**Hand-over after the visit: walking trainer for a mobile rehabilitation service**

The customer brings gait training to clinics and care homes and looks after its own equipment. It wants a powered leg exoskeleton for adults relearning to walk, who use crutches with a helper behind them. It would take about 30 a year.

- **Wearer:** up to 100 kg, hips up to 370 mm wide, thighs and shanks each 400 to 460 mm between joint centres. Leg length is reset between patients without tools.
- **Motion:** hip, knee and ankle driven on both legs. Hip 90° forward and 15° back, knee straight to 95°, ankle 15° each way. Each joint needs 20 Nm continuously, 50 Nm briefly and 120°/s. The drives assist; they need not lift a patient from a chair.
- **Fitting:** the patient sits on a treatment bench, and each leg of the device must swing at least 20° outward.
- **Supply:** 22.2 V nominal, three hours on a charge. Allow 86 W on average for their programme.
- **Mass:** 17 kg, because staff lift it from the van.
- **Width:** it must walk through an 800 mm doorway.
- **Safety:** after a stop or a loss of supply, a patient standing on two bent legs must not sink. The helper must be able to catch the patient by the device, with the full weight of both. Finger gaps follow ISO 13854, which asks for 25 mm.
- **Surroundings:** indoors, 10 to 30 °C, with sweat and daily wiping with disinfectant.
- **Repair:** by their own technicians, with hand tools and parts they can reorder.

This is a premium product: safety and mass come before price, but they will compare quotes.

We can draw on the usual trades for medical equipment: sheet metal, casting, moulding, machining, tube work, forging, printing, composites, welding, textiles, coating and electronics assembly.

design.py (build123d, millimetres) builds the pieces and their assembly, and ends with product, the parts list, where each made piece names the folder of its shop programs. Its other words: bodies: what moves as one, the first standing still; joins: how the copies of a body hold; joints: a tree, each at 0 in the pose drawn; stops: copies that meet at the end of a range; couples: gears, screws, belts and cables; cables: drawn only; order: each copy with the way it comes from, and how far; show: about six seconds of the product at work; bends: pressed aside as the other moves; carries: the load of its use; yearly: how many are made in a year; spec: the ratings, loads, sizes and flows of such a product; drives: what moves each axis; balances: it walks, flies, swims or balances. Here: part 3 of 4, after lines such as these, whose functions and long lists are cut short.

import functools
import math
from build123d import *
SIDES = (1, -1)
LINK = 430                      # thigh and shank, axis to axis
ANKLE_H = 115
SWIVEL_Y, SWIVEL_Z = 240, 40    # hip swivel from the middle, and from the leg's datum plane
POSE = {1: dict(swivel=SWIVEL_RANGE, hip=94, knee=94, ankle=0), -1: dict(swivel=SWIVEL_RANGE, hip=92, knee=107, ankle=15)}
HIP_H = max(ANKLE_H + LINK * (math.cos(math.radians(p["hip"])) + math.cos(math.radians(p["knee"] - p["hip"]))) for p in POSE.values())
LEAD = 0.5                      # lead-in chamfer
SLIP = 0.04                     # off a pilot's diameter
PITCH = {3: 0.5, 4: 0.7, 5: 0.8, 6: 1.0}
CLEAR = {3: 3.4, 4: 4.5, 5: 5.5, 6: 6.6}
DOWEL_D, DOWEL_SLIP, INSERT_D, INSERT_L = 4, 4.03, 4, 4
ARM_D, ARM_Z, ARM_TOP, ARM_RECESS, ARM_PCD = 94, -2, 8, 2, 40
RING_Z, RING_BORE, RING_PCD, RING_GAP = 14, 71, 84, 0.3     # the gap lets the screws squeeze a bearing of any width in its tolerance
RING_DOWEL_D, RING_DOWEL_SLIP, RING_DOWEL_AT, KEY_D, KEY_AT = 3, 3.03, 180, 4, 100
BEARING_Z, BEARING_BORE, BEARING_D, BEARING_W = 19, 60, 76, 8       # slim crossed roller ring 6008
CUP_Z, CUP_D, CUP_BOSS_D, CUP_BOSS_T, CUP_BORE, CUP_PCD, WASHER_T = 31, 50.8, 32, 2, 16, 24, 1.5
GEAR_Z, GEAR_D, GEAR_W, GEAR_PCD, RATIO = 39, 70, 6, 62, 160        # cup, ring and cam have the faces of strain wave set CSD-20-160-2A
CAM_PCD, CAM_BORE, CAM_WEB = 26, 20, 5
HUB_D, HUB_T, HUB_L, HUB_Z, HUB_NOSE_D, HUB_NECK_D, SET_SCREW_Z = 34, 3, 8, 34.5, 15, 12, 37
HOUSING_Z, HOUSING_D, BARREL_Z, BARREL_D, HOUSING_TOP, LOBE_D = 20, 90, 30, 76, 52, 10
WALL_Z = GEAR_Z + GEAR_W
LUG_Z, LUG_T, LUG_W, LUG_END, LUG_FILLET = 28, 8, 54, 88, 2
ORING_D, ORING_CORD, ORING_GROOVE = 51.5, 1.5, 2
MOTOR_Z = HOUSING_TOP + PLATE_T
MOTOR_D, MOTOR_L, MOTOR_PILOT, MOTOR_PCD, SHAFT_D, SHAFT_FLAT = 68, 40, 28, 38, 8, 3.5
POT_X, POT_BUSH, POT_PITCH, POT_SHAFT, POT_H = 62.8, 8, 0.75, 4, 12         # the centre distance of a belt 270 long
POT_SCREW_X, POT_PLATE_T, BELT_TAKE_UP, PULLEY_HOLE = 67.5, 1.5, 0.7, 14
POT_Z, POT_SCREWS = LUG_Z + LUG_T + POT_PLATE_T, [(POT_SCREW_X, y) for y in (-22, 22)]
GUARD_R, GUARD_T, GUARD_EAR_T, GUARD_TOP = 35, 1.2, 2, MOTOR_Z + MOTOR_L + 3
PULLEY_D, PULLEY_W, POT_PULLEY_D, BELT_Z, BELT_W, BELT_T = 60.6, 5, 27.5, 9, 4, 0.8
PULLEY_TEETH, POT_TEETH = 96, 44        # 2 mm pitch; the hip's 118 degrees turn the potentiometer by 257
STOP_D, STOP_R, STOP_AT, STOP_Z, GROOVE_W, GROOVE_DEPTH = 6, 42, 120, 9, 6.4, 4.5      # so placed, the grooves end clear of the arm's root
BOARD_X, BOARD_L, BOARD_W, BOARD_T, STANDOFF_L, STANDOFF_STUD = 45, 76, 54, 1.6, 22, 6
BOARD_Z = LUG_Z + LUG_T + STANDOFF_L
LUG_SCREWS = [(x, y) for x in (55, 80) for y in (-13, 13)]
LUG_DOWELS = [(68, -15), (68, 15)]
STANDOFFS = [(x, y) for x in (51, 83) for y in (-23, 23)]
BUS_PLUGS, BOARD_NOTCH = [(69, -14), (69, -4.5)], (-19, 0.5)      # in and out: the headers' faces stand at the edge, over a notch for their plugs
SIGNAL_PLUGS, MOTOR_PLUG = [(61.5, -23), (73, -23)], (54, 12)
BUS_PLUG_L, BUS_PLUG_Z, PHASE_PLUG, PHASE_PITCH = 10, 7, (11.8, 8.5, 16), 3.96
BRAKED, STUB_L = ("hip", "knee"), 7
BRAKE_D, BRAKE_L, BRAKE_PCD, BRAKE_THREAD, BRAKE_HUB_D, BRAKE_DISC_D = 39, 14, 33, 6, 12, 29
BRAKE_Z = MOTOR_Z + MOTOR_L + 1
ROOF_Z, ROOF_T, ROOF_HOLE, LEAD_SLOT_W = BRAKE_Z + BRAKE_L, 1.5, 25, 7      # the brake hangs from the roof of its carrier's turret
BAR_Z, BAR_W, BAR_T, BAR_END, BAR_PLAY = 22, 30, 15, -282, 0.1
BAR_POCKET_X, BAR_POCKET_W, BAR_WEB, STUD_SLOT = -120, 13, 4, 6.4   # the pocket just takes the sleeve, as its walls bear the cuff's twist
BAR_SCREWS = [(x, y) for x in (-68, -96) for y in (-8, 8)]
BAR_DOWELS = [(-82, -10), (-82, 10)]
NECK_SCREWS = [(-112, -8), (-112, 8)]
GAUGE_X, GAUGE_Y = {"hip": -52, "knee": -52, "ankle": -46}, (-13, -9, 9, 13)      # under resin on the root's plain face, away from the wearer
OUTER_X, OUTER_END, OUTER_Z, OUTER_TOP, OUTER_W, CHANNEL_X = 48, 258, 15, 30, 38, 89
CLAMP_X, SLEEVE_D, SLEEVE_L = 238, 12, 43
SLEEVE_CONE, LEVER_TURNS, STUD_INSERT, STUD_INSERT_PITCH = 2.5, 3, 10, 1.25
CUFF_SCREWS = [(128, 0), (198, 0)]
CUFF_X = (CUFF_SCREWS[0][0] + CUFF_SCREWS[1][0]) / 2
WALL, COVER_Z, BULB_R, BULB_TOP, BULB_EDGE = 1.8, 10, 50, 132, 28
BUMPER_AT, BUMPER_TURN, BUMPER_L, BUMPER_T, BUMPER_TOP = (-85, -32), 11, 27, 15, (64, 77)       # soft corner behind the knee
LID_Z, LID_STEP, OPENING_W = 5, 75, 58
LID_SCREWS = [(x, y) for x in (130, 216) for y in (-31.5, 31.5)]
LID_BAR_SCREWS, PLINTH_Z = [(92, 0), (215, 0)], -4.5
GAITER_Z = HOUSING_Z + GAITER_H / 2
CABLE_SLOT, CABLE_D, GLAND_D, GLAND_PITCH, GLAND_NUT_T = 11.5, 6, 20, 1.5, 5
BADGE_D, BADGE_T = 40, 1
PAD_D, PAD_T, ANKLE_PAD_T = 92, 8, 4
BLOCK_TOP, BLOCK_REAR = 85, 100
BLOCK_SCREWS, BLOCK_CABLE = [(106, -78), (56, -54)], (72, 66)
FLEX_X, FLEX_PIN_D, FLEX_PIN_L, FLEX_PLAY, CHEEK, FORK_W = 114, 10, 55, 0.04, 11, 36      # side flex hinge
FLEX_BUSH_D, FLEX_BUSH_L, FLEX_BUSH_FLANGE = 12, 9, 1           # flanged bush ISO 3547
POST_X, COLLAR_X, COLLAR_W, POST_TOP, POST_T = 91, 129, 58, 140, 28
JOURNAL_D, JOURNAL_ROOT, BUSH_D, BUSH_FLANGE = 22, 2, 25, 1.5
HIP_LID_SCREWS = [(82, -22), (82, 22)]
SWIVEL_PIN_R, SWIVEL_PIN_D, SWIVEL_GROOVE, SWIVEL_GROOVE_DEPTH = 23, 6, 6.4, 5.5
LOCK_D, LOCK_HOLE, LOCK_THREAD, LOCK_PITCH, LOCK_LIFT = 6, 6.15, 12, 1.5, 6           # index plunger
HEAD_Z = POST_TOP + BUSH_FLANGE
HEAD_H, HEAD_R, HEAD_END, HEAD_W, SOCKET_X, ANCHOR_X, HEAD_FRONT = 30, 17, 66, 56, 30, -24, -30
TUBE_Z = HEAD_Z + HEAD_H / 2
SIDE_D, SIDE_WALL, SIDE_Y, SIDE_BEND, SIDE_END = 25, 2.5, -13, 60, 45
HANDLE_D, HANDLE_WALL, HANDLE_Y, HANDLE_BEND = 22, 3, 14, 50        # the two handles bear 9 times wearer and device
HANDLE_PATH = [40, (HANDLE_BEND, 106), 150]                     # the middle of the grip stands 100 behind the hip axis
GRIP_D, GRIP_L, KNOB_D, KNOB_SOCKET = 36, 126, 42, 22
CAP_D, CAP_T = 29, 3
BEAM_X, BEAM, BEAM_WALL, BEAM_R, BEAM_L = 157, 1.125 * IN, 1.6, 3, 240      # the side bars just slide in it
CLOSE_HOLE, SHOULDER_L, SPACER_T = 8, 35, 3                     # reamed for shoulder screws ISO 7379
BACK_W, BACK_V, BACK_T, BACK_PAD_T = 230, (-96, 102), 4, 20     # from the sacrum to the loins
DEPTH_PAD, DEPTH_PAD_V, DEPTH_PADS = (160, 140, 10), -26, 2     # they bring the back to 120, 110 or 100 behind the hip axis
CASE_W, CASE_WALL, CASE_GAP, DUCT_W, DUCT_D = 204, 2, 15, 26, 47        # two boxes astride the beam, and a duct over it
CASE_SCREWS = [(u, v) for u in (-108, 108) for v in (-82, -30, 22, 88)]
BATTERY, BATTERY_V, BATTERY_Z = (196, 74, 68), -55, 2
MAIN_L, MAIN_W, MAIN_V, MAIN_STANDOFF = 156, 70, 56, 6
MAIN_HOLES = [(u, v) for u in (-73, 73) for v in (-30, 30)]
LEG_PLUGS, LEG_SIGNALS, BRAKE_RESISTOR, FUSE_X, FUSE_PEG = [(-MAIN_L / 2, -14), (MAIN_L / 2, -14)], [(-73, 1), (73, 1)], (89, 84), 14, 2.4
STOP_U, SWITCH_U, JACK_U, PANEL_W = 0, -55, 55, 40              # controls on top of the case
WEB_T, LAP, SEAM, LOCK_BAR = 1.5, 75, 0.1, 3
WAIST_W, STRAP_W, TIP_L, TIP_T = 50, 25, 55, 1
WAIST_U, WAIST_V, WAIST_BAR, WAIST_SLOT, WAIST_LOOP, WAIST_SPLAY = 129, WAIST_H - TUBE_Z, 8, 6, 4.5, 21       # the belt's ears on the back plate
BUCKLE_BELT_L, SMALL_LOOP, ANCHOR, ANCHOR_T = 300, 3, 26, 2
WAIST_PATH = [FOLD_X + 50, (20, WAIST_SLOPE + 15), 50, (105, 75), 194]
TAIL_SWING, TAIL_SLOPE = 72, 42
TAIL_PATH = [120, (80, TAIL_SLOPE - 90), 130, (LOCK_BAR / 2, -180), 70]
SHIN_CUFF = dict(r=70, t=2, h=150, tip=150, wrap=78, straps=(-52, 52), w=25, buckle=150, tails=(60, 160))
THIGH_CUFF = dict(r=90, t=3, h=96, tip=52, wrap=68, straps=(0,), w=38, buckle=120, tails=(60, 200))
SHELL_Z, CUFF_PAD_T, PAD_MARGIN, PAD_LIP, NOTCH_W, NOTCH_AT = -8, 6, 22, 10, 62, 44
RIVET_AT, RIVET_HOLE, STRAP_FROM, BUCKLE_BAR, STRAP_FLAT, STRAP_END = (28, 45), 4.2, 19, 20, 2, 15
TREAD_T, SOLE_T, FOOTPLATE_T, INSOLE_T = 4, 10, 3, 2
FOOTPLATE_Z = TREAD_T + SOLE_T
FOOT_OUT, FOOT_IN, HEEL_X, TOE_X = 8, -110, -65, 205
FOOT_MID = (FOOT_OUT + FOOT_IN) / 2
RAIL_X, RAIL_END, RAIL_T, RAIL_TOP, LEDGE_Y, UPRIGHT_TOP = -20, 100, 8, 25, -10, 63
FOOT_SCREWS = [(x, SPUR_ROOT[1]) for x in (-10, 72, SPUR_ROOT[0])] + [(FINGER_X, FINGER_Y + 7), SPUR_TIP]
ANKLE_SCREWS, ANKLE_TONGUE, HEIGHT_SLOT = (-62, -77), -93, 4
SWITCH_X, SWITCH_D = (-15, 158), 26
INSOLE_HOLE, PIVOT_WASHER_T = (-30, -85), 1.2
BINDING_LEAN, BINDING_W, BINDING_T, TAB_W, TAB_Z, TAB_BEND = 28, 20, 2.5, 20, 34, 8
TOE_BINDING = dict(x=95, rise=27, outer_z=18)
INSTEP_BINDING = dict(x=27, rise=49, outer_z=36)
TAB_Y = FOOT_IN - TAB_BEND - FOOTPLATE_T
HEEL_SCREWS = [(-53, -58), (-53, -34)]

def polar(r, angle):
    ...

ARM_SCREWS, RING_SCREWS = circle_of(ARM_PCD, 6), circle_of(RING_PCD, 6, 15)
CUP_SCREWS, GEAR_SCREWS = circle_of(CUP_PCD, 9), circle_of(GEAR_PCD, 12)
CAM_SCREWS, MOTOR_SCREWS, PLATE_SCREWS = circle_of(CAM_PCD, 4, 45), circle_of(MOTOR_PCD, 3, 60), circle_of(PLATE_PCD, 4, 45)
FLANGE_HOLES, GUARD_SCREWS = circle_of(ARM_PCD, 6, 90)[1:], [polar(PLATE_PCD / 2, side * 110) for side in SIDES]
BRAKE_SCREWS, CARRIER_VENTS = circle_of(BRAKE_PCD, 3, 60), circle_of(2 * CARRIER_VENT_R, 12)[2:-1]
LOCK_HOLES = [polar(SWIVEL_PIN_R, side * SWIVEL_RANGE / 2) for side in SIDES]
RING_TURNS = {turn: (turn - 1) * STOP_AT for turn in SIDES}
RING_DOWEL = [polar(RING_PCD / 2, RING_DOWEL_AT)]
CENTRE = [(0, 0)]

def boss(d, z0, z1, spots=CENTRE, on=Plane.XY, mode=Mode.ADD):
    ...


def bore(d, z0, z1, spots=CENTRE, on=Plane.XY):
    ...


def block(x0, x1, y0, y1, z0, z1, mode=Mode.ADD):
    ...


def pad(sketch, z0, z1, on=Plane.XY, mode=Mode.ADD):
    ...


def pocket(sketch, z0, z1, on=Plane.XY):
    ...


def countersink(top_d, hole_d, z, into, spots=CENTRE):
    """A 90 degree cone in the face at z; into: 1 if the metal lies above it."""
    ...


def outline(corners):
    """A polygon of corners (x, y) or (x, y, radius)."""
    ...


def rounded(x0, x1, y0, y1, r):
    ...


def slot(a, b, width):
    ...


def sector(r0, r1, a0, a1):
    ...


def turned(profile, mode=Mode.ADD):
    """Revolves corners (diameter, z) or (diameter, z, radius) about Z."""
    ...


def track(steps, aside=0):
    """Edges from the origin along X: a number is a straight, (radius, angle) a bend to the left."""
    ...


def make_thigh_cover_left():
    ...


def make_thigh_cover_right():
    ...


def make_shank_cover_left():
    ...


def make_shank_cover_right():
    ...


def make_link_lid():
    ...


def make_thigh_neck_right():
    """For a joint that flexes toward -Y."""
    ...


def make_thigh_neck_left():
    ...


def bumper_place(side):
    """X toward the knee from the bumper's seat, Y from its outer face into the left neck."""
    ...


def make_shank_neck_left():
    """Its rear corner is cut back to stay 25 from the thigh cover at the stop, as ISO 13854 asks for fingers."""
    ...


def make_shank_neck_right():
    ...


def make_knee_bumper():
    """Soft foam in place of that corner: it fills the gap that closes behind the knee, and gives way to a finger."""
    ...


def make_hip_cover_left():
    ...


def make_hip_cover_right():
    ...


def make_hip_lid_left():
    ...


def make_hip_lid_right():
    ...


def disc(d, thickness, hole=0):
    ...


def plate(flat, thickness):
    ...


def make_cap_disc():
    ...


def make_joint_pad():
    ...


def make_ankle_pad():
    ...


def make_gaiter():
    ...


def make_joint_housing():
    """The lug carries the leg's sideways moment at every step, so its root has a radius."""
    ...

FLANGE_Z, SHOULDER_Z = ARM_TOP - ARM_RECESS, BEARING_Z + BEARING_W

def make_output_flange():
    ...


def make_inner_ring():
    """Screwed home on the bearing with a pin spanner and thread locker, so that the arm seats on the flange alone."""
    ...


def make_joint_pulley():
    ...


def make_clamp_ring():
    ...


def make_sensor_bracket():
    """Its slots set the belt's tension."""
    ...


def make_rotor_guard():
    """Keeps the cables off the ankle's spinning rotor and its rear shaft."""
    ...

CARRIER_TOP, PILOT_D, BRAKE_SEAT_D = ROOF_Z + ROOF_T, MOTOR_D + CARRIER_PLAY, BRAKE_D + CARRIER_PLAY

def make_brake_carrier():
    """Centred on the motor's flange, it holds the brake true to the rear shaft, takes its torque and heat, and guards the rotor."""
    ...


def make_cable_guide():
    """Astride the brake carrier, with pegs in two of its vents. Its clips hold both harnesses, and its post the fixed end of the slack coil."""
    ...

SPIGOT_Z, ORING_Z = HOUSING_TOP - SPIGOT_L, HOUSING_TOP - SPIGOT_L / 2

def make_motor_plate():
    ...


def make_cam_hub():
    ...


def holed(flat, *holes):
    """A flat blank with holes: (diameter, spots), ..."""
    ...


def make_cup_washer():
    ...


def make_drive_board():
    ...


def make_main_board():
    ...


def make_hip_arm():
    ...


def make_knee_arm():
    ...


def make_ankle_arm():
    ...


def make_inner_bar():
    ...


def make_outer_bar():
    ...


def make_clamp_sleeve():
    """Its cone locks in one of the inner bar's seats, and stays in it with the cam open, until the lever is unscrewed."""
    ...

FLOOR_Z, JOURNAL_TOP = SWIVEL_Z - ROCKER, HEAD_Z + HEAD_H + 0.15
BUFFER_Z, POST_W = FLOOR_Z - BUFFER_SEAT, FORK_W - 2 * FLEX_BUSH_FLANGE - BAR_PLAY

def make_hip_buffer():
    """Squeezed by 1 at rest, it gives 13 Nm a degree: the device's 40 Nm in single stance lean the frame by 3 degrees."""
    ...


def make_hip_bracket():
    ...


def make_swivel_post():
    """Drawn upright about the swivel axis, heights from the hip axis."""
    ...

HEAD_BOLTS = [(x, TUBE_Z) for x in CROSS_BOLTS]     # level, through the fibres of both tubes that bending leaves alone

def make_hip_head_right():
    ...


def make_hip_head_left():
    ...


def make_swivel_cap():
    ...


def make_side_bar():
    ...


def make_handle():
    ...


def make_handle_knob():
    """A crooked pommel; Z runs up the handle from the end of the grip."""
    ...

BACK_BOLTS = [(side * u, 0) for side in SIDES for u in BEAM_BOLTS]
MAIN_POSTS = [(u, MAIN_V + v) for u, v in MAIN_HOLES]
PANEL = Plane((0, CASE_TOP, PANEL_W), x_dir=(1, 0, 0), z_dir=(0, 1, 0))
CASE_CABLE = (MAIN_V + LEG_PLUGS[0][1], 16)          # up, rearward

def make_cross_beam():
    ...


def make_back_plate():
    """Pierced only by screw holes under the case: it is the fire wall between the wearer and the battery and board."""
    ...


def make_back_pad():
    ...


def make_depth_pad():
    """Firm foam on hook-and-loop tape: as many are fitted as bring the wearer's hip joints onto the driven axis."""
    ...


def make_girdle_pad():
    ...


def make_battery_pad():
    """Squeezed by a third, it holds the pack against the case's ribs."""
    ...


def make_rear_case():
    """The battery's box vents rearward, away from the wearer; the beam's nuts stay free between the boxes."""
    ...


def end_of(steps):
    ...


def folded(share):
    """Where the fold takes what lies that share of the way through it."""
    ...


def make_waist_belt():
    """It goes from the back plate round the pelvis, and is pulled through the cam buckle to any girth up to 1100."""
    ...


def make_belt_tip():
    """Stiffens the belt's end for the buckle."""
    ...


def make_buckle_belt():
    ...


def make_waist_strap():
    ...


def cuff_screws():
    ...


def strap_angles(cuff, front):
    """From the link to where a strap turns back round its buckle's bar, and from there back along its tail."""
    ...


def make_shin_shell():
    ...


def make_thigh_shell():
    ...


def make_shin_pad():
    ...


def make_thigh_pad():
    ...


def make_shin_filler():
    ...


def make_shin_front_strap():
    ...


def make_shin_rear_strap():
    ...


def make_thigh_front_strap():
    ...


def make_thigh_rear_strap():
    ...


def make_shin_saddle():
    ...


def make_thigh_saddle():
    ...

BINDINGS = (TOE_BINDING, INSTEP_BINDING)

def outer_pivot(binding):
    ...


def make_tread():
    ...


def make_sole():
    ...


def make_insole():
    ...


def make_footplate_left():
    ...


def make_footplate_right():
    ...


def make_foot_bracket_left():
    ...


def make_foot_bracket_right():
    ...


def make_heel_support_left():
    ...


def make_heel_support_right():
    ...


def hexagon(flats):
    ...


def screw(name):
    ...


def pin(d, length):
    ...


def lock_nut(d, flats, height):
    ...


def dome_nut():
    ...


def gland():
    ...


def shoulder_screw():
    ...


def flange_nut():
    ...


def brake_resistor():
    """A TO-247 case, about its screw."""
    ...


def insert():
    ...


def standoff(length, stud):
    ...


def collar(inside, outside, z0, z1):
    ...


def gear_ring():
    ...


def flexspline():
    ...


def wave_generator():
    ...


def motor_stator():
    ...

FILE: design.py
def motor_rotor():
    top, end = MOTOR_Z + MOTOR_L, MOTOR_Z + MOTOR_L + STUB_L
    with BuildPart() as rotor:
        turned([(0, HUB_Z), (SHAFT_D - 0.02, HUB_Z), (SHAFT_D - 0.02, WALL_Z + HUB_L), (12, WALL_Z + HUB_L), (12, MOTOR_Z - 2.05), (SHAFT_D, MOTOR_Z - 2.05),
                (SHAFT_D, top - 3), (58, top - 3), (58, MOTOR_Z + 10), (MOTOR_D, MOTOR_Z + 10), (MOTOR_D, top), (0, top)])
        turned([(0, top), (SHAFT_D - 0.02, top), (SHAFT_D - 0.02, end - LEAD), (SHAFT_D - 0.02 - 2 * LEAD, end), (0, end)])      # rear shaft
        block(SHAFT_FLAT, SHAFT_D, -4, 4, HUB_Z, WALL_Z + HUB_L, Mode.SUBTRACT)
        block(SHAFT_FLAT, SHAFT_D, -4, 4, top, end, Mode.SUBTRACT)
    return rotor.part


DISC_Z = (BRAKE_Z + 1.5, BRAKE_Z + 3)


def joint_brake():
    """Magnet, springs, armature and end plate. Without current the springs clamp the disc."""
    with BuildPart() as brake:
        add(collar(BRAKE_HUB_D + 1, BRAKE_D, BRAKE_Z, ROOF_Z))
        chamfer(brake.edges().group_by(Axis.Z)[-1], LEAD)
        bore(BRAKE_DISC_D + 1, DISC_Z[0] - 0.05, DISC_Z[1] + 0.05)
        bore(3, ROOF_Z - BRAKE_THREAD, ROOF_Z, BRAKE_SCREWS)
    return brake.part


def brake_disc():
    """With the hub on which it floats."""
    top = MOTOR_Z + MOTOR_L + STUB_L
    with BuildPart() as hub:
        boss(BRAKE_HUB_D, BRAKE_Z, top)
        boss(BRAKE_DISC_D, *DISC_Z)
        bore(SHAFT_D, BRAKE_Z, top)
        block(SHAFT_FLAT + SLIP, SHAFT_D / 2 + 1, -3, 3, BRAKE_Z, top)
        countersink(SHAFT_D + 2 * LEAD, SHAFT_D, BRAKE_Z, 1)
    return hub.part


def potentiometer():
    with BuildPart() as pot:
        boss(POT_BUSH, POT_Z - 6, POT_Z)
        boss(18, POT_Z, POT_Z + POT_H)
        bore(POT_SHAFT + 0.06, LUG_Z, POT_Z + POT_H)
        bore(13, POT_Z + 3.95, POT_Z + 6.05)
    return pot.part


def pot_shaft():
    with BuildPart() as shaft:
        boss(POT_SHAFT, BELT_Z, POT_Z + POT_H)
        boss(12, POT_Z + 4, POT_Z + 6)
        block(1.5, 3, -2, 2, BELT_Z, BEARING_Z, Mode.SUBTRACT)
    return shaft.part


def toothed(d, teeth):
    """The outline of a 2 mm pitch pulley."""
    step = 360 / teeth
    return outline([polar(d / 2 - depth, (k + at) * step) for k in range(teeth) for at, depth in ((0, 0), (0.4, 0), (0.7, 0.75))])


def pot_pulley():
    with BuildPart() as pulley:
        pad(toothed(POT_PULLEY_D, POT_TEETH), BELT_Z - 0.1, BELT_Z + BELT_W + 0.1)
        for z in (BELT_Z - 0.7, BELT_Z + BELT_W + 0.1):
            boss(POT_PULLEY_D + 3, z, z + 0.6)
        boss(11, BELT_Z, BEARING_Z)
        bore(POT_SHAFT, 0, BEARING_Z)
        block(1.5, 3, -2, 2, BELT_Z, BEARING_Z)
    return pulley.part


def pot_belt():
    def loop(more):
        big, small = PULLEY_D / 2 + more, POT_PULLEY_D / 2 + more
        a = math.degrees(math.acos((big - small) / POT_X))
        far = lambda angle: Vector(polar(small, angle)) + Vector(POT_X, 0)
        return Face(Wire([Edge.make_three_point_arc(polar(big, a), (-big, 0), polar(big, -a)), Edge.make_line(polar(big, -a), far(-a)),
                          Edge.make_three_point_arc(far(-a), far(0), far(a)), Edge.make_line(far(a), polar(big, a))]))
    return plate(loop(BELT_T) - loop(0), BELT_W)


def plug(length, width, height):
    """A keyed header with its latched plug."""
    with BuildPart() as piece:
        block(-length / 2, length / 2, -width / 2, width / 2, 0, height - 5)
        block(0.6 - length / 2, length / 2 - 0.6, 0.6 - width / 2, width / 2 - 0.6, 0, height)
        block(-2, 2, width / 2 - 1, width / 2 + 1.6, 5, height)
    return piece.part


def bus_plug():
    """A right-angle header, about its face, with its latched plug toward -X."""
    with BuildPart() as piece:
        block(0, 14.8, -4.2, 4.2, 0, 2 * BUS_PLUG_Z)
        block(-BUS_PLUG_L, 0, -4, 4, BUS_PLUG_Z - 6.5, BUS_PLUG_Z + 6.5)
        block(2 - BUS_PLUG_L, 5, -2, 2, 13, 17.5)
    return piece.part


def gauge():
    return plate(rounded(-3.5, 3.5, -1.75, 1.75, 0.5), 0.5)


def cam_lever(stud):
    """A quick-release lever, shut, lying along +Y."""
    blade = outline([(-9, 3, 7), (10, 3, 5), (14, 13, 6), (44, 4, 1.5), (46, 9, 2), (18, 21, 20), (-9, 21, 8)])
    with BuildPart() as lever:
        pad(blade, -8, 8, Plane.YZ)
        chamfer(lever.edges().group_by(Axis.X)[0] + lever.edges().group_by(Axis.X)[-1], 1)
        boss(18, 0, 3.5)
        boss(6, -stud, 0)
    return lever.part


def flanged_bush(inside, outside, length, flange_d, flange_t, mouth):
    with BuildPart() as bush:
        turned([(inside, 0, mouth), (flange_d, 0), (flange_d, flange_t), (outside, flange_t), (outside, length), (inside, length)])
    return bush.part


def lock_body():
    with BuildPart() as body:
        boss(LOCK_THREAD, 0, HEAD_H)
        pad(hexagon(14), HEAD_H, HEAD_H + 6)
        bore(LOCK_D + 0.05, 0, HEAD_H + 6)
        bore(8.5, 12, 15 + LOCK_LIFT)
    return body.part


def lock_pin():
    knob = HEAD_H + 6
    with BuildPart() as piece:
        turned([(0, -LOCK_LIFT), (LOCK_D - 2 * LEAD, -LOCK_LIFT), (LOCK_D, LEAD - LOCK_LIFT), (LOCK_D, 12), (8, 12), (8, 15), (LOCK_D, 15), (LOCK_D, knob),
                (13, knob), (13, knob + 9), (22, knob + 12), (22, knob + 17, 3), (0, knob + 17)])
    return piece.part


def grip():
    with BuildPart() as piece:
        turned([(0, 0), (GRIP_D, 0, 2), (GRIP_D, GRIP_L, 2), (0, GRIP_L)])
        spur = outline([(0, 14), (14, 14), (8, 46, 7), (0, 46)])
        add(Solid.revolve((Plane.XZ * spur).face(), 360, Axis.Z).moved(Pos(0, 0, 68) * Rot(62, 0, 0)))      # finger spur
        bore(HANDLE_D - 0.8, 0, GRIP_L)
    return piece.part


def battery():
    length, height, depth = BATTERY
    return plate(rounded(-length / 2, length / 2, -height / 2, height / 2, 4), depth)


def stop_button():
    with BuildPart() as button:
        turned([(0, -28), (16, -28), (16, 0), (22, 0), (22, 4), (14, 4), (14, 9), (30, 9), (30, 19, 6), (0, 19)])
    return button.part


def rocker_switch():
    with BuildPart() as switch:
        block(-3.9, 3.9, -2.4, 2.4, -17.1, -11)
        block(-9.5, 9.5, -6.35, 6.35, -11, 0)
        block(-10.5, 10.5, -7.5, 7.5, 0, 2)
        pad(outline([(-8.3, 2), (8.3, 2), (8.3, 5.1), (-8.3, 3.1)]), -5, 5, Plane.XZ)
    return switch.part


def charge_socket():
    with BuildPart() as jack:
        turned([(0, -13), (6.5, -13), (6.5, -8), (8, -8), (8, 0), (10, 0), (10, 2), (5.6, 2), (5.6, -8), (2.1, -8), (2.1, 1), (0, 1)])
    return jack.part


def plain_nut(d, flats, height):
    return plate(holed(hexagon(flats), (d, CENTRE)), height)


def rivet(cuff):
    through = cuff["t"] + WEB_T + 0.1
    with BuildPart() as piece:
        turned([(0, 2.4), (3.6, 1.9), (6, 0.9), (7, 0), (4, 0), (4, -through), (7, -through), (6, -through - 0.9), (3.6, -through - 1.9), (0, -through - 2.4)])
    return piece.part


def cuff_buckle(cuff):
    """A magnetic slide buckle, shut, with a ladder lock at each side and a pull tab."""
    r, half, bar = cuff["r"] + WEB_T, cuff["w"] / 2, LOCK_BAR - 0.1
    mid = r + LOCK_BAR / 2
    span = lambda a, b: (math.degrees(a / mid), math.degrees(b / mid))
    with BuildPart() as buckle:
        pad(sector(mid - bar / 2 + 0.1, mid + bar / 2 - 0.1, *span(-27, 27)), -half - 4, half + 4)
        pad(sector(r, r + 9, *span(-11, 11)), -half - 6, half + 6)
        pad(sector(r + 8, r + 11, *span(-8, 8)), -half - 20, half + 2)
        bore(6, r + 7, r + 12, [(0, -half - 13)], Plane.YZ)
        for side in SIDES:
            edges = span(side * (BUCKLE_BAR - 6), side * BUCKLE_BAR)
            pocket(sector(r - 1, r + 5, *edges), -half - 0.5, half + 0.5)
            boss(bar, -half - 1, half + 1, [polar(mid, edges[1])])
    return buckle.part


def strap_keeper(cuff):
    """An elastic loop round a strap and its tail."""
    r, half, over = cuff["r"], cuff["w"] / 2, 2 * WEB_T + LOCK_BAR
    with BuildPart() as keeper:
        pad(sector(r - 1, r + over + 1, -5, 5), -half - 1, half + 1)
        pocket(sector(r, r + over, -6, 6), -half, half)
    return keeper.part


def waist_buckle(tongue):
    """One half of a side-release buckle, about the bar of its ladder lock; X runs on from the strap."""
    with BuildPart() as buckle:
        pad(rounded(-8, 16 if tongue else 54, -16, 16, 3), -4.5, 4.5)
        block(-9, 5, -13, 13, -5, 5, Mode.SUBTRACT)
        pad(slot((-6, 0), (0, 0), LOCK_BAR - 0.1), -14, 14, Plane.XZ)
        if tongue:
            block(16, 46, -2, 2, -2.5, 2.5)
            for side in SIDES:
                pad(outline([(16, side * 10), (48, side * 10), (36, side * 16), (34, side * 13), (16, side * 13)]), -2.5, 2.5)
        else:
            block(18, 54, -13.5, 13.5, -2.8, 2.8, Mode.SUBTRACT)
            bore(16, -5, 5, [(29, -17), (29, 17)])
    return buckle.part


def cam_buckle():
    """About the pin that its belt is sewn round."""
    half = WAIST_W / 2 + 0.5
    with BuildPart() as buckle:
        for side in SIDES:
            pad(rounded(-5, 42, -9, 4, 4), *sorted((side * half, side * (half + 3))), Plane.XZ)
        boss(2 * SMALL_LOOP - 0.1, -half, half, [(0, 0), (26, -4)], Plane.XZ)
        block(14, 38, -half, half, 1.5, 4)
        block(6, 27, 1 - half, half - 1, -8, -6)
    return buckle.part


def anchor_plate():
    half = STRAP_W / 2 + 5
    with BuildPart() as anchor:
        pad(holed(outline([(-7, -7, 5), (4, -7, 5), (ANCHOR - 11, -half, 5), (ANCHOR + 2.7, -half, 3), (ANCHOR + 2.7, half, 3),
                           (ANCHOR - 11, half, 5), (4, 7, 5), (-7, 7, 5)]), (CLEAR[6], CENTRE)), 0, ANCHOR_T)
        pocket(rounded(ANCHOR - 8, ANCHOR - 2.7, 4 - half, half - 4, 1), 0, ANCHOR_T)
    return anchor.part


ARCH_R = (FOOT_OUT + RAIL_T - TAB_Y) / 2
ARCH_Y = FOOT_OUT + RAIL_T - ARCH_R


def binding_strap(binding):
    """Plain and ladder strap, shut, drawn about the middle of their arch: X outboard, Y up the arch."""
    legs = {-1: binding["rise"], 1: binding["rise"] + (TAB_Z - binding["outer_z"]) / math.cos(math.radians(BINDING_LEAN))}
    half, top = BINDING_W / 2, ARCH_R + BINDING_T
    with BuildPart() as strap:
        pad(sector(ARCH_R, top, 0, 180), -half, half)
        for side, leg in legs.items():
            holes = [(step - leg, 0) for step in ((0, 22, 40) if side < 0 else (0,)) if step < leg]
            pad(holed(outline([(0, -half), (0, half), (-leg - 9, half, 8), (-leg - 9, -half, 8)]), (CLEAR[5], holes)), *sorted((side * ARCH_R, side * top)), Plane.YZ)
        teeth = [polar(top + high, a + ahead) for a in range(8, 80, 4) for high, ahead in ((-0.2, 0), (1.3, 0.4))]
        pad(outline(teeth + [polar(ARCH_R + 1, a) for a in range(80, 7, -9)]), 2 - half, half - 2)
        pad(sector(ARCH_R - 4, ARCH_R + 0.5, 70, 140), -half - 5, half + 5)     # instep cushion
        release = Plane(polar(top - 1, 128), z_dir=polar(1, 138))       # the ratchet's round release knob
        boss(6, 0, 14, on=release)
        boss(18, 14, 18, on=release)
    return strap.part


def ratchet():
    top, half = ARCH_R + BINDING_T, BINDING_W / 2 + 3
    with BuildPart() as piece:
        pad(sector(top, top + 2, 82, 122), -half, half)
        for z in (-half, half - 1.5):
            pad(sector(top, top + 13, 86, 118), z, z + 1.5)
        boss(10, -half, half, [polar(top + 8, 93), polar(top + 7.5, 111)])
        pad(outline([polar(top + 11, 120), polar(top + 15, 118), polar(top + 17, 100), polar(top + 20, 81), polar(top + 17, 81), polar(top + 11, 100)]), 1 - half, half - 1)
    return piece.part


# ---------------------------------------------------------------- places
PELVIS = Pos(0, 0, HIP_H)
FLIP = Rot(180, 0, 0)
JOINTS = ("hip", "knee", "ankle")
BACK = PELVIS * Plane((BEAM_X - BEAM / 2, 0, TUBE_Z), x_dir=(0, 1, 0), z_dir=(1, 0, 0)).location
HEADS_AT = [PELVIS * Pos(0, -side * SWIVEL_Y, 0) for side in SIDES]
POSTS_AT = [head * Rot(0, 0, side * POSE[side]["swivel"]) for side, head in zip(SIDES, HEADS_AT)]


def turn_of(side, joint):
    """Which way about the drive's Z a joint flexes."""
    return side if joint == "knee" else -side


def drive_places():
    for side, post in zip(SIDES, POSTS_AT):
        fixed = post * Plane((0, side * SWIVEL_Z, 0), x_dir=(0, 0, 1), z_dir=(0, -side, 0)).location
        for joint in JOINTS:
            output = fixed * Rot(0, 0, turn_of(side, joint) * POSE[side][joint])
            yield side, joint, fixed, output
            fixed = output * Pos(-LINK, 0, 0)


DRIVES = list(drive_places())
FIXED, OUTPUT = [d[2] for d in DRIVES], [d[3] for d in DRIVES]
HIPS, KNEES, ANKLES = FIXED[0::3], FIXED[1::3], FIXED[2::3]
UPPERS, LOWERS = [OUTPUT[i] for i in (0, 1, 3, 4)], [FIXED[i] for i in (1, 2, 4, 5)]
BRAKES = [fixed for _, joint, fixed, _ in DRIVES if joint in BRAKED]
RINGS = [fixed * Rot(0, 0, RING_TURNS[turn_of(side, joint)]) for side, joint, fixed, _ in DRIVES]
cuff_place = lambda cuff: Plane((CUFF_X, 0, SHELL_Z + cuff["t"] - cuff["r"]), x_dir=(0, 0, 1), z_dir=(1, 0, 0)).location
CUFFS = [(cuff, lower * cuff_place(cuff)) for lower, cuff in zip(LOWERS, (THIGH_CUFF, SHIN_CUFF) * 2)]
THIGH_CUFFS, SHIN_CUFFS = [c[1] for c in CUFFS[0::2]], [c[1] for c in CUFFS[1::2]]
FEET = [ankle * Plane((-ANKLE_H, 0, 0), x_dir=(0, side, 0), z_dir=(1, 0, 0)).location for side, ankle in zip(SIDES, OUTPUT[2::3])]
HANDLES = [head * Pos(SOCKET_X, -side * HANDLE_Y, TUBE_Z) * Rot(90, 0, 0) for side, head in zip(SIDES, HEADS_AT)]
HANDLE_END = track(HANDLE_PATH)[-1]
HANDLE_TIPS = [handle * Plane(HANDLE_END @ 1, x_dir=(0, 0, -1), z_dir=HANDLE_END % 1).location for handle in HANDLES]
BELTS = [BACK * Pos(-side * WAIST_U, WAIST_V, -BACK_T / 2) * Rot(0, 90 + side * WAIST_SPLAY, 0) * Rot(90 - 90 * side, 0, 0) * Pos(0, 0, WAIST_LOOP) for side in SIDES]
ANCHORS = [head * Pos(ANCHOR_X, 0, HEAD_Z + HEAD_H) * Rot(0, 0, 180 + side * TAIL_SWING) for side, head in zip(SIDES, HEADS_AT)]
TAILS = [anchor * Pos(ANCHOR, 0, ANCHOR_T / 2) * Rot(0, TAIL_SLOPE, 0) * Pos(0, 0, SMALL_LOOP) for anchor in ANCHORS]
TAIL_ENDS = [tail * end_of(TAIL_PATH[:3]) * Pos(0, 0, -LOCK_BAR / 2) for tail in TAILS]
BELT_TIP = BELTS[0] * folded(1) * end_of(WAIST_PATH) * Pos(-20, 0, WEB_T)
LOCKS = [head * Pos(*spot, HEAD_Z) for head, spot in zip(HEADS_AT, LOCK_HOLES)]
CONTROLS = BACK * PANEL.location
MAIN_TOP = BACK * Pos(0, MAIN_V, MAIN_STANDOFF + BOARD_T)
CASE_GLANDS = [BACK * Pos(-side * CASE_W / 2, *CASE_CABLE) * Rot(0, -90 * side, 0) * Rot(0, 0, 90) for side in SIDES]
HIP_GLANDS = [hip * Pos(BLOCK_CABLE[0], -side * BLOCK_REAR, BLOCK_CABLE[1]) * Rot(90 * side, 0, 0) for side, hip in zip(SIDES, HIPS)]


def at(frames, spots=CENTRE, z=0, then=Pos()):
    return [frame * Pos(x, y, z) * then for frame in frames for x, y in spots]


def layers(z, thickness):
    """A flat piece of the sandal serves the other foot turned over."""
    return [FEET[0] * Pos(0, 0, z), FEET[1] * Pos(0, 0, z + thickness) * FLIP]


def handed(frames, spots, z, then=Pos()):
    return [frame * Pos(x, side * y, z) * then for side, frame in zip(SIDES, frames) for x, y in spots]


def on_straps(cuff, frames, turns):
    return [frame * Pos(0, 0, z) * turn for frame, turn in zip(frames, turns) for z in cuff["straps"]]


def strap_starts(cuff, frames, front):
    start = Rot(0, 0, STRAP_FROM) * Plane((cuff["r"] + WEB_T, 0, 0), x_dir=(0, 1, 0), z_dir=(-1, 0, 0)).location
    return on_straps(cuff, frames, [FLIP * start, start][::1 if front else -1])


def keepers(cuff, frames):
    front, rear = (turn - tail + 7 for turn, tail in (strap_angles(cuff, front) for front in (True, False)))
    return [frame * Pos(0, 0, z) * Rot(0, 0, side * a) for side, frame in zip(SIDES, frames) for z in cuff["straps"] for a in (-front, rear)]


RIVET_ANGLES = [side * a for side in SIDES for a in RIVET_AT]


def rivets(cuff, frames):
    return copies(rivet(cuff), [frame * Rot(0, 0, a) * Pos(cuff["r"] + WEB_T, 0, z) * Rot(0, 90, 0) for frame in frames for z in cuff["straps"] for a in RIVET_ANGLES])


def saddles(frames):
    return [frame * Pos(0, 0, z) for frame in frames for _, z in cuff_screws()]


def across_heads(way):
    """On the heads' inboard faces, or with way -1 on their outboard ones."""
    return [head * Pos(x, way * side * HEAD_W / 2, z) * Rot(-90 * way * side, 0, 0) for side, head in zip(SIDES, HEADS_AT) for x, z in HEAD_BOLTS]


def foot_side(side, foot, x, y, z, way):
    return foot * Pos(x, side * y, z) * Rot(-90 * side * way, 0, 0)


def arches(binding):
    return [foot * Pos(binding["x"], side * ARCH_Y, TAB_Z) * Rot(0, BINDING_LEAN, 0) * Plane((0, 0, binding["rise"]), x_dir=(0, side, 0), z_dir=(side, 0, 0)).location
            for side, foot in zip(SIDES, FEET)]


def copies(piece, places):
    return [place * piece for place in places]


OUTER_PIVOTS = [foot_side(s, f, outer_pivot(b)[0], FOOT_OUT + RAIL_T + BINDING_T, b["outer_z"], 1) for s, f in zip(SIDES, FEET) for b in BINDINGS]
FLEX_BUSHES = [hip * Pos(FLEX_X, side * (FORK_W / 2 - FLEX_BUSH_FLANGE), SWIVEL_Z) * Rot(-90 * side, 0, 0) for hip in HIPS for side in SIDES]
BUMPERS = [upper * bumper_place(side) * Pos(0, BUMPER_T * (side > 0), 0) * Rot(90, 0, 0) for side, upper in zip(SIDES, UPPERS[1::2])]
LEG_HEADERS = [MAIN_TOP * Pos(*spot) * Rot(0, 0, turn) for spot, turn in zip(LEG_PLUGS, (0, 180))]

# Every screw that goes into metal takes thread locker, which also seals the holes that lead out of the gear's grease room.
SCREWS = {      # name: standard size, places
    "Gear screw": ("ISO4762 M3x12", at(FIXED, GEAR_SCREWS, GEAR_Z, FLIP)),
    "Cup screw": ("ISO4762 M4x12", at(OUTPUT, CUP_SCREWS, CUP_Z + CUP_BOSS_T + WASHER_T)),
    "Ring screw": ("ISO4762 M3x16", at(FIXED, RING_SCREWS, RING_Z, FLIP)),
    "Cam screw": ("ISO10642 M3x8", at(FIXED, CAM_SCREWS, WALL_Z + HUB_T)),
    "Hub set screw": ("ISO4026 M3x4", at(FIXED, [(SHAFT_FLAT + 4, 0)], SET_SCREW_Z, Rot(0, 90, 0))),
    "Motor screw": ("ISO7380 M4x10", at(FIXED, MOTOR_SCREWS, HOUSING_TOP, FLIP)),
    "Plate screw": ("ISO4762 M4x12", at(FIXED, PLATE_SCREWS, MOTOR_Z)),
    "Lug screw": ("ISO4762 M6x18", at(FIXED, LUG_SCREWS, LUG_Z + LUG_T)),
    "Arm screw": ("ISO10642 M5x16", at(OUTPUT, ARM_SCREWS, ARM_Z, FLIP)),
    "Board screw": ("ISO7380 M3x6", at(FIXED, STANDOFFS, BOARD_Z + BOARD_T) + at([MAIN_TOP], MAIN_HOLES)),
    "Bar screw": ("ISO4762 M6x25", at(UPPERS, BAR_SCREWS, BAR_Z + BAR_T)),
    "Neck screw": ("ISO4762 M3x20", at(UPPERS, NECK_SCREWS, BAR_Z, FLIP)),
    "Lid screw": ("ISO10642 M3x10", at(LOWERS, LID_SCREWS, LID_Z, FLIP)),
    "Lid bar screw": ("ISO10642 M4x16", at(LOWERS, LID_BAR_SCREWS, LID_Z, FLIP)),
    "Cuff screw": ("ISO7380 M5x30", at(LOWERS, CUFF_SCREWS, SHELL_Z - 0.2, FLIP)),
    "Sensor screw": ("ISO7380 M3x6", at(FIXED, POT_SCREWS, POT_Z)),
    "Guard screw": ("ISO7380 M3x6", at(FIXED, GUARD_SCREWS, MOTOR_Z + GUARD_EAR_T)),
    "Brake screw": ("ISO7380 M3x6", at(BRAKES, BRAKE_SCREWS, CARRIER_TOP)),
    "Swivel screw": ("ISO7380 M6x12", at(POSTS_AT, z=JOURNAL_TOP + CAP_T)),
    "Hip lid screw": ("ISO10642 M4x16", at(HIPS, HIP_LID_SCREWS, LID_Z, FLIP)),
    "Hip cover screw": ("ISO7380 M3x10", handed(HIPS, BLOCK_SCREWS, BLOCK_TOP)),
    "Head bolt": ("ISO7380 M5x60", across_heads(1)),
    "Anchor screw": ("ISO7380 M6x12", at(ANCHORS, CENTRE, ANCHOR_T)),
    "Resistor screw": ("ISO7380 M3x8", at([BACK], [BRAKE_RESISTOR], 5)),
    "Case screw": ("ISO7380 M3x8", at([BACK], CASE_SCREWS, 5)),
    "Footplate screw": ("ISO10642 M4x12", handed(FEET, FOOT_SCREWS, FOOTPLATE_Z + FOOTPLATE_T)),
    "Heel screw": ("ISO10642 M3x12", handed(FEET, HEEL_SCREWS, FOOTPLATE_Z + FOOTPLATE_T)),
    "Ankle screw": ("ISO7380 M6x16", at(OUTPUT[2::3], [(x, 0) for x in ANKLE_SCREWS], FOOT_OUT + RAIL_T)),
    "Inner pivot screw": ("ISO7380 M5x12", [foot_side(s, f, b["x"], TAB_Y - BINDING_T, TAB_Z, -1) for s, f in zip(SIDES, FEET) for b in BINDINGS]),
    "Outer pivot screw": ("ISO7380 M5x10", at(OUTER_PIVOTS, z=PIVOT_WASHER_T)),
}


def screws(name):
    size, places = SCREWS[name]
    return copies(screw(size), places)


LINK_STUD, SLEEVE_Z = 55, BAR_Z + BAR_WEB

if __name__ == "__main__":
    assembly = Compound(children=[
        BACK * Pos(0, 0, BEAM / 2) * make_cross_beam(),  # Cross beam-1
        BACK * Pos(0, 0, -BACK_T) * make_back_plate(),  # Back plate-1
        BACK * Pos(0, 0, -BACK_T - BACK_PAD_T) * make_back_pad(),  # Back pad-1
        *[BACK * Pos(0, DEPTH_PAD_V, -BACK_T - BACK_PAD_T - (k + 1) * DEPTH_PAD[2]) * make_depth_pad() for k in range(DEPTH_PADS)],  # Depth pad
        BACK * make_rear_case(),  # Rear case-1
        BACK * Pos(0, BATTERY_V, BATTERY_Z) * battery(),  # Battery-1
        BACK * Pos(0, BATTERY_V, 0) * make_battery_pad(),  # Battery pad-1
        MAIN_TOP * Pos(0, 0, -BOARD_T) * make_main_board(),  # Main board-1
        *copies(standoff(MAIN_STANDOFF, BACK_T), at([BACK], MAIN_POSTS)),  # Main standoff
        BACK * Pos(*BRAKE_RESISTOR) * brake_resistor(),  # Brake resistor-1
        CONTROLS * Pos(STOP_U, 0, 0) * stop_button(),  # Stop button-1
        CONTROLS * Pos(STOP_U, 0, -CASE_WALL - 4) * plain_nut(16, 20, 4),  # Stop button nut-1
        CONTROLS * Pos(SWITCH_U, 0, 0) * rocker_switch(),  # Power switch-1
        CONTROLS * Pos(JACK_U, 0, 0) * charge_socket(),  # Charge socket-1
        CONTROLS * Pos(JACK_U, 0, -CASE_WALL - 4) * plain_nut(8, 13, 4),  # Socket nut-1
        *copies(gland(), CASE_GLANDS + HIP_GLANDS),  # Cable gland
        *copies(plain_nut(GLAND_D, 26, GLAND_NUT_T), at(CASE_GLANDS, z=-CASE_WALL - GLAND_NUT_T) + at(HIP_GLANDS, z=-WALL - GLAND_NUT_T)),  # Gland nut
        *copies(make_side_bar(), [h * Pos(SOCKET_X, -s * SIDE_Y, TUBE_Z) * Rot(90 - 90 * s, 0, 0) for s, h in zip(SIDES, HEADS_AT)]),  # Side bar
        HEADS_AT[0] * make_hip_head_left(),  # Hip head left-1
        HEADS_AT[1] * make_hip_head_right(),  # Hip head right-1
        *copies(make_handle(), HANDLES),  # Handle
        *copies(grip(), at(HANDLE_TIPS, z=-KNOB_SOCKET - GRIP_L)),  # Grip
        *copies(make_handle_knob(), at(HANDLE_TIPS, z=-KNOB_SOCKET)),  # Handle knob
        *copies(dome_nut(), across_heads(-1)),  # Head nut
        *copies(shoulder_screw(), at([BACK], BACK_BOLTS, -BACK_T, FLIP)),  # Beam bolt
        *copies(disc(16, SPACER_T, CLOSE_HOLE + 0.4), at([BACK], BACK_BOLTS, BEAM)),  # Beam spacer
        *copies(flange_nut(), at([BACK], BACK_BOLTS, BEAM + SPACER_T)),  # Beam nut
        BELTS[0] * make_waist_belt(),  # Waist belt-1
        BELT_TIP * make_belt_tip(),  # Belt tip-1
        BELTS[1] * make_buckle_belt(),  # Buckle belt-1
        *copies(make_girdle_pad(), at(BELTS, z=WEB_T)),  # Girdle pad
        BELTS[1] * Pos(BUCKLE_BELT_L, 0, -SMALL_LOOP) * cam_buckle(),  # Cam buckle-1
        *copies(make_waist_strap(), TAILS),  # Waist strap
        *copies(anchor_plate(), ANCHORS),  # Anchor plate
        TAIL_ENDS[0] * waist_buckle(False),  # Waist buckle-1
        TAIL_ENDS[1] * waist_buckle(True),  # Waist buckle tongue-1
        *copies(flanged_bush(JOURNAL_D, BUSH_D, HEAD_H, 32, BUSH_FLANGE, JOURNAL_ROOT + 0.4), at(HEADS_AT, z=POST_TOP)),  # Swivel bush
        *copies(make_swivel_post(), POSTS_AT),  # Swivel post
        *copies(pin(SWIVEL_PIN_D, 16), at(POSTS_AT, [(-SWIVEL_PIN_R, 0)], COLLAR_X)),  # Swivel pin
        *copies(make_swivel_cap(), at(POSTS_AT, z=JOURNAL_TOP)),  # Swivel cap
        *copies(lock_body(), LOCKS),  # Swivel lock
        *copies(lock_pin(), LOCKS),  # Swivel lock pin
        *copies(make_hip_bracket(), HIPS),  # Hip bracket
        *copies(make_hip_buffer(), at(HIPS, z=BUFFER_Z)),  # Hip buffer
        *copies(flanged_bush(FLEX_PIN_D + FLEX_PLAY, FLEX_BUSH_D, FLEX_BUSH_L, 18, FLEX_BUSH_FLANGE, 1), FLEX_BUSHES),  # Flex bush
        *copies(pin(FLEX_PIN_D, FLEX_PIN_L), at(HIPS, [(FLEX_X, FLEX_PIN_L / 2)], SWIVEL_Z, Rot(90, 0, 0))),  # Flex pin
        HIPS[0] * make_hip_cover_left(),  # Hip cover left-1
        HIPS[1] * make_hip_cover_right(),  # Hip cover right-1
        HIPS[0] * make_hip_lid_left(),  # Hip lid left-1
        HIPS[1] * make_hip_lid_right(),  # Hip lid right-1
        *copies(insert(), handed(HIPS, BLOCK_SCREWS, BLOCK_TOP - 6)),  # Hip insert
        *copies(make_joint_housing(), FIXED),  # Joint housing
        *copies(gear_ring(), FIXED),  # Circular spline
        *copies(flexspline(), OUTPUT),  # Flexspline
        *copies(wave_generator(), FIXED),  # Wave generator
        *copies(collar(68.05, BEARING_D, BEARING_Z, SHOULDER_Z), FIXED),  # Bearing outer ring
        *copies(collar(BEARING_BORE, 67.95, BEARING_Z, SHOULDER_Z), OUTPUT),  # Bearing inner ring
        *copies(make_output_flange(), OUTPUT),  # Output flange
        *copies(make_cup_washer(), at(OUTPUT, z=CUP_Z + CUP_BOSS_T)),  # Cup washer
        *copies(make_inner_ring(), OUTPUT),  # Inner ring
        *copies(make_clamp_ring(), RINGS),  # Clamp ring
        *copies(pin(RING_DOWEL_D, 16), at(FIXED, RING_DOWEL, STOP_Z + 1)),  # Ring dowel
        *copies(pin(STOP_D, 16), at(RINGS, [polar(STOP_R, STOP_AT)], HOUSING_Z - 16)),  # Stop pin
        *copies(make_motor_plate(), FIXED),  # Motor plate
        *copies(Torus((ORING_D + ORING_CORD) / 2, ORING_CORD / 2), at(FIXED, z=ORING_Z)),  # O-ring
        *copies(motor_stator(), FIXED),  # Motor stator
        *copies(motor_rotor(), FIXED),  # Motor rotor
        *copies(make_rotor_guard(), ANKLES),  # Rotor guard
        *copies(make_brake_carrier(), BRAKES),  # Brake carrier
        *copies(joint_brake(), BRAKES),  # Joint brake
        *copies(brake_disc(), BRAKES),  # Brake disc
        *copies(make_cable_guide(), BRAKES),  # Cable guide
        *copies(make_cam_hub(), FIXED),  # Cam hub
        *copies(potentiometer(), at(FIXED, [(POT_X, 0)])),  # Potentiometer
        *copies(make_sensor_bracket(), at(FIXED, z=POT_Z - POT_PLATE_T)),  # Sensor bracket
        *copies(plain_nut(POT_BUSH, 10, 2), at(FIXED, [(POT_X, 0)], POT_Z - POT_PLATE_T - 2)),  # Sensor nut
        *copies(pot_shaft(), at(FIXED, [(POT_X, 0)])),  # Potentiometer shaft
        *copies(pot_pulley(), at(FIXED, [(POT_X, 0)])),  # Sensor pulley
        *copies(make_joint_pulley(), OUTPUT),  # Joint pulley
        *copies(pot_belt(), at(FIXED, z=BELT_Z)),  # Sensor belt
        *copies(pin(DOWEL_D, 14), at(FIXED, LUG_DOWELS, LUG_Z + LUG_T - 14)),  # Lug dowel
        *copies(standoff(STANDOFF_L, STANDOFF_STUD), at(FIXED, STANDOFFS, LUG_Z + LUG_T)),  # Standoff
        *copies(make_drive_board(), at(FIXED, z=BOARD_Z)),  # Drive board
        *copies(bus_plug(), at(FIXED, BUS_PLUGS, BOARD_Z + BOARD_T) + LEG_HEADERS),  # Bus connector
        *copies(plug(*PHASE_PLUG), at(FIXED, [MOTOR_PLUG], BOARD_Z + BOARD_T, Rot(0, 0, -90))),  # Motor connector
        *copies(make_hip_arm(), OUTPUT[0::3]),  # Hip arm
        *copies(make_knee_arm(), OUTPUT[1::3]),  # Knee arm
        *copies(make_ankle_arm(), OUTPUT[2::3]),  # Ankle arm
        *copies(gauge(), [output * Pos(GAUGE_X[joint], y, ARM_TOP) for _, joint, _, output in DRIVES for y in GAUGE_Y]),  # Strain gauge
        *copies(make_joint_pad(), at(UPPERS, z=ARM_Z - PAD_T)),  # Joint pad
        *copies(make_ankle_pad(), at(OUTPUT[2::3], z=ARM_Z - ANKLE_PAD_T)),  # Ankle pad
        *copies(make_cap_disc(), at(FIXED, z=BULB_TOP - BADGE_T)),  # Cap disc
        *copies(make_inner_bar(), UPPERS),  # Inner bar
        *copies(pin(DOWEL_D, 24), at(UPPERS, BAR_DOWELS, BAR_Z - 12)),  # Bar dowel
        UPPERS[0] * make_thigh_neck_left(),  # Thigh neck left-1
        UPPERS[1] * make_shank_neck_left(),  # Shank neck left-1
        UPPERS[2] * make_thigh_neck_right(),  # Thigh neck right-1
        UPPERS[3] * make_shank_neck_right(),  # Shank neck right-1
        *copies(make_knee_bumper(), BUMPERS),  # Knee bumper
        *copies(insert(), at(UPPERS, NECK_SCREWS, BAR_Z + BAR_T, FLIP)),  # Neck insert
        *copies(make_outer_bar(), LOWERS),  # Outer bar
        *copies(collar(6, STUD_INSERT, OUTER_Z, BAR_Z), at(LOWERS, [(CLAMP_X, 0)])),  # Stud insert
        *copies(make_clamp_sleeve(), at(LOWERS, [(CLAMP_X, 0)], SLEEVE_Z)),  # Clamp sleeve
        *copies(cam_lever(LINK_STUD), [p * Rot(0, 0, 180 * (k // 2)) for k, p in enumerate(at(LOWERS, [(CLAMP_X, 0)], SLEEVE_Z + SLEEVE_L))]),  # Link lever
        KNEES[0] * make_thigh_cover_left(),  # Thigh cover left-1
        KNEES[1] * make_thigh_cover_right(),  # Thigh cover right-1
        ANKLES[0] * make_shank_cover_left(),  # Shank cover left-1
        ANKLES[1] * make_shank_cover_right(),  # Shank cover right-1
        *copies(insert(), at(LOWERS, LID_SCREWS, COVER_Z, FLIP)),  # Cover insert
        *copies(make_gaiter(), at(LOWERS, z=GAITER_Z, then=Rot(0, 0, 180))),  # Gaiter
        *copies(make_link_lid(), LOWERS),  # Link lid
        *copies(make_thigh_saddle(), saddles(THIGH_CUFFS)),  # Thigh saddle
        *copies(make_thigh_shell(), THIGH_CUFFS),  # Thigh shell
        *copies(make_thigh_pad(), THIGH_CUFFS),  # Thigh pad
        *copies(make_thigh_front_strap(), strap_starts(THIGH_CUFF, THIGH_CUFFS, front=True)),  # Thigh front strap
        *copies(make_thigh_rear_strap(), strap_starts(THIGH_CUFF, THIGH_CUFFS, front=False)),  # Thigh rear strap
        *copies(cuff_buckle(THIGH_CUFF), on_straps(THIGH_CUFF, THIGH_CUFFS, [Rot(0, 0, -s * THIGH_CUFF["buckle"]) for s in SIDES])),  # Thigh buckle
        *copies(strap_keeper(THIGH_CUFF), keepers(THIGH_CUFF, THIGH_CUFFS)),  # Thigh keeper
        *copies(make_shin_saddle(), saddles(SHIN_CUFFS)),  # Shin saddle
        *copies(make_shin_shell(), SHIN_CUFFS),  # Shin shell
        *copies(make_shin_pad(), SHIN_CUFFS),  # Shin pad
        *copies(make_shin_filler(), at(SHIN_CUFFS, z=SHIN_CUFF["straps"][0])),  # Shin filler
        *copies(make_shin_front_strap(), strap_starts(SHIN_CUFF, SHIN_CUFFS, front=True)),  # Shin front strap
        *copies(make_shin_rear_strap(), strap_starts(SHIN_CUFF, SHIN_CUFFS, front=False)),  # Shin rear strap
        *copies(cuff_buckle(SHIN_CUFF), on_straps(SHIN_CUFF, SHIN_CUFFS, [Rot(0, 0, -s * SHIN_CUFF["buckle"]) for s in SIDES])),  # Shin buckle
        *copies(strap_keeper(SHIN_CUFF), keepers(SHIN_CUFF, SHIN_CUFFS)),  # Shin keeper
        *rivets(SHIN_CUFF, SHIN_CUFFS),  # Rivet
        *rivets(THIGH_CUFF, THIGH_CUFFS),  # Thigh rivet
        FEET[0] * make_foot_bracket_left(),  # Foot bracket left-1
        FEET[1] * make_foot_bracket_right(),  # Foot bracket right-1
        FEET[0] * make_footplate_left(),  # Footplate left-1
        FEET[1] * make_footplate_right(),  # Footplate right-1
        FEET[0] * make_heel_support_left(),  # Heel support left-1
        FEET[1] * make_heel_support_right(),  # Heel support right-1
        *copies(insert(), handed(FEET, HEEL_SCREWS, TREAD_T + 1, FLIP)),  # Heel insert
        *copies(disc(SWITCH_D, 0.5), handed(FEET, [(x, FOOT_MID) for x in SWITCH_X], FOOTPLATE_Z - 0.5)),  # Foot switch
        *copies(make_insole(), layers(FOOTPLATE_Z + FOOTPLATE_T, INSOLE_T)),  # Insole
        *copies(make_sole(), layers(TREAD_T, SOLE_T)),  # Sole
        *copies(make_tread(), layers(0, TREAD_T)),  # Tread
        *copies(binding_strap(TOE_BINDING), arches(TOE_BINDING)),  # Toe strap
        *copies(binding_strap(INSTEP_BINDING), arches(INSTEP_BINDING)),  # Instep strap
        *copies(lock_nut(5, 8, 6.2), [foot_side(s, f, b["x"], TAB_Y + FOOTPLATE_T, TAB_Z, 1) for s, f in zip(SIDES, FEET) for b in BINDINGS]),  # Pivot nut
        *copies(disc(15, PIVOT_WASHER_T, 5.3), OUTER_PIVOTS),  # Pivot washer
        *copies(ratchet(), arches(TOE_BINDING)),  # Toe ratchet
        *copies(ratchet(), arches(INSTEP_BINDING)),  # Instep ratchet
        *screws("Gear screw"),  # Gear screw
        *screws("Cup screw"),  # Cup screw
        *screws("Ring screw"),  # Ring screw
        *screws("Cam screw"),  # Cam screw
        *screws("Hub set screw"),  # Hub set screw
        *screws("Motor screw"),  # Motor screw
        *screws("Plate screw"),  # Plate screw
        *screws("Lug screw"),  # Lug screw
        *screws("Arm screw"),  # Arm screw
        *screws("Board screw"),  # Board screw
        *screws("Bar screw"),  # Bar screw
        *screws("Neck screw"),  # Neck screw
        *screws("Lid screw"),  # Lid screw
        *screws("Lid bar screw"),  # Lid bar screw
        *screws("Cuff screw"),  # Cuff screw
        *screws("Sensor screw"),  # Sensor screw
        *screws("Guard screw"),  # Guard screw
        *screws("Brake screw"),  # Brake screw
        *screws("Swivel screw"),  # Swivel screw
        *screws("Hip lid screw"),  # Hip lid screw
        *screws("Hip cover screw"),  # Hip cover screw
        *screws("Head bolt"),  # Head bolt
        *screws("Anchor screw"),  # Anchor screw
        *screws("Resistor screw"),  # Resistor screw
        *screws("Case screw"),  # Case screw
        *screws("Footplate screw"),  # Footplate screw
        *screws("Heel screw"),  # Heel screw
        *screws("Ankle screw"),  # Ankle screw
        *screws("Inner pivot screw"),  # Inner pivot screw
        *screws("Outer pivot screw"),  # Outer pivot screw
    ])


# ---------------------------------------------------------------- the product
BLACK, ANODISED, BRIGHT, WEBBING = "#1d2024 paint", "black anodised", "aluminium", "#121214 plastic"
MADE = [      # material, finish, pieces
    ("aluminium 7075-T6", BRIGHT, ["Joint housing", "Output flange", "Inner ring", "Clamp ring", "Hip arm", "Knee arm", "Ankle arm", "Hip bracket",
                                   "Foot bracket left", "Foot bracket right", "Cam hub"]),
    ("aluminium 7075-T6", ANODISED, ["Inner bar", "Outer bar", "Swivel post", "Clamp sleeve"]),
    ("aluminium 7075-T6", BLACK, ["Hip head left", "Hip head right", "Back plate", "Thigh shell", "Shin shell"]),
    ("aluminium 6061-T6", BRIGHT, ["Motor plate", "Brake carrier"]),
    ("aluminium 6061-T6", ANODISED, ["Joint pulley", "Thigh saddle", "Shin saddle"]),
    ("aluminium 6061-T6", BLACK, ["Cross beam", "Side bar"]),
    ("aluminium 6061-T6", "#3a3e45 paint", ["Handle"]),
    ("aluminium 6061-T6", "#4a5056 paint", ["Footplate left", "Footplate right"]),
    ("aluminium 5052-H32", BRIGHT, ["Cap disc", "Sensor bracket"]),
    ("stainless steel 304", "stainless steel", ["Cup washer", "Swivel cap"]),
    ("PA12", "black plastic", ["Rotor guard", "Cable guide"]),
    ("PA12", BLACK, ["Thigh cover left", "Thigh cover right", "Shank cover left", "Shank cover right", "Link lid", "Hip cover left", "Hip cover right", "Hip lid left", "Hip lid right",
                     "Thigh neck left", "Thigh neck right", "Shank neck left", "Shank neck right", "Rear case", "Handle knob", "Heel support left", "Heel support right"]),
    ("FR4", "green plastic", ["Drive board", "Main board"]),
    ("rubber", "black rubber", ["Hip buffer"]),
    ("PP", "#3c4654 plastic", ["Belt tip"]),
    ("foam", "black rubber", ["Joint pad", "Ankle pad", "Back pad", "Depth pad", "Girdle pad", "Knee bumper", "Battery pad", "Thigh pad", "Shin pad", "Shin filler"]),
    ("foam", "#3c4146 plastic", ["Sole"]),
    ("rubber", "#2a2e32 plastic", ["Tread"]),
    ("foam", "#5a6168 plastic", ["Insole"]),
    ("fabric", WEBBING, ["Gaiter", "Waist belt", "Buckle belt", "Waist strap", "Thigh front strap", "Thigh rear strap", "Shin front strap", "Shin rear strap"]),
]


def thread(male, d, z0, z1, spots=CENTRE, pitch=None):
    return [{"male": male, "d": d, "pitch": pitch or PITCH[d], "from": [x, y, z0], "to": [x, y, z1]} for x, y in spots]


def unit(name, finish, material, grams, **more):
    return {"bought": name, "finish": finish, "material": material, "grams": grams, **more}


GEAR_SET = "strain wave reducer component set CSD-20-160-2A, 160:1"
MOTOR = "flat brushless motor 24 V 100 W 0.22 Nm with Hall sensors and rear shaft, 68 x 40"
BRAKE = "spring-applied power-off brake 0.32 N m, 24 V 35 ohm, 39 x 14, hub with D bore 8, with lead and latching plug"
ROLLER_RING = "sealed crossed roller bearing RA6008, 60 x 76 x 8"
POT = "precision potentiometer 10k, 300 degrees, 0.25% linearity, M8 bush"
STOP_BUTTON = "latching emergency stop button 16 mm, two positively opening normally closed contacts, 24 V 3 A"
PLUNGER = "spring index plunger M12x1.5 x 30, hardened pin 6 x 6"
WAIST_BUCKLE = "side-release buckle for 25 mm webbing"
pieces = {name: {"folder": name.lower().replace(" ", "_"), "material": material, "finish": finish} for material, finish, names in MADE for name in names}
pieces |= {name: {"bought": size} for name, (size, _) in SCREWS.items()}
pieces |= {name: {"bought": "INSERT M3x4"} for name in ("Hip insert", "Neck insert", "Cover insert", "Heel insert")}
pieces |= {
    "Circular spline": unit(GEAR_SET, "steel", "steel", 62), "Flexspline": unit(GEAR_SET, "steel", "steel", 20),
    "Wave generator": unit(GEAR_SET, "steel", "steel", 48, threads=thread(False, 3, WALL_Z, WALL_Z - CAM_WEB, CAM_SCREWS)),
    "Bearing outer ring": unit(ROLLER_RING, "steel", "bearing steel 100Cr6", 48), "Bearing inner ring": unit(ROLLER_RING, "steel", "bearing steel 100Cr6", 42),
    "Motor stator": unit(MOTOR, "aluminium", "steel", 310, threads=thread(False, 4, MOTOR_Z, MOTOR_Z + 7.5, MOTOR_SCREWS)),
    "Motor rotor": unit(MOTOR, "steel", "steel", 160),
    "Joint brake": unit(BRAKE, "blackened steel", "steel", 75, threads=thread(False, 3, ROOF_Z, ROOF_Z - BRAKE_THREAD, BRAKE_SCREWS)),
    "Brake disc": unit(BRAKE, "steel", "steel", 5),
    "Potentiometer": unit(POT, "blue plastic", "PBT-GF30", 9, threads=thread(True, POT_BUSH, POT_Z, POT_Z - 6, pitch=POT_PITCH)),
    "Sensor nut": unit("panel nut M8x0.75", "brass", "brass", 0.6, threads=thread(False, POT_BUSH, 0, 2, pitch=POT_PITCH)),
    "Potentiometer shaft": unit(POT, "steel", "steel", 4),
    "Sensor pulley": unit("flanged timing pulley 2GT, 44 teeth, D bore 4", "black plastic", "acetal (POM)", 3),
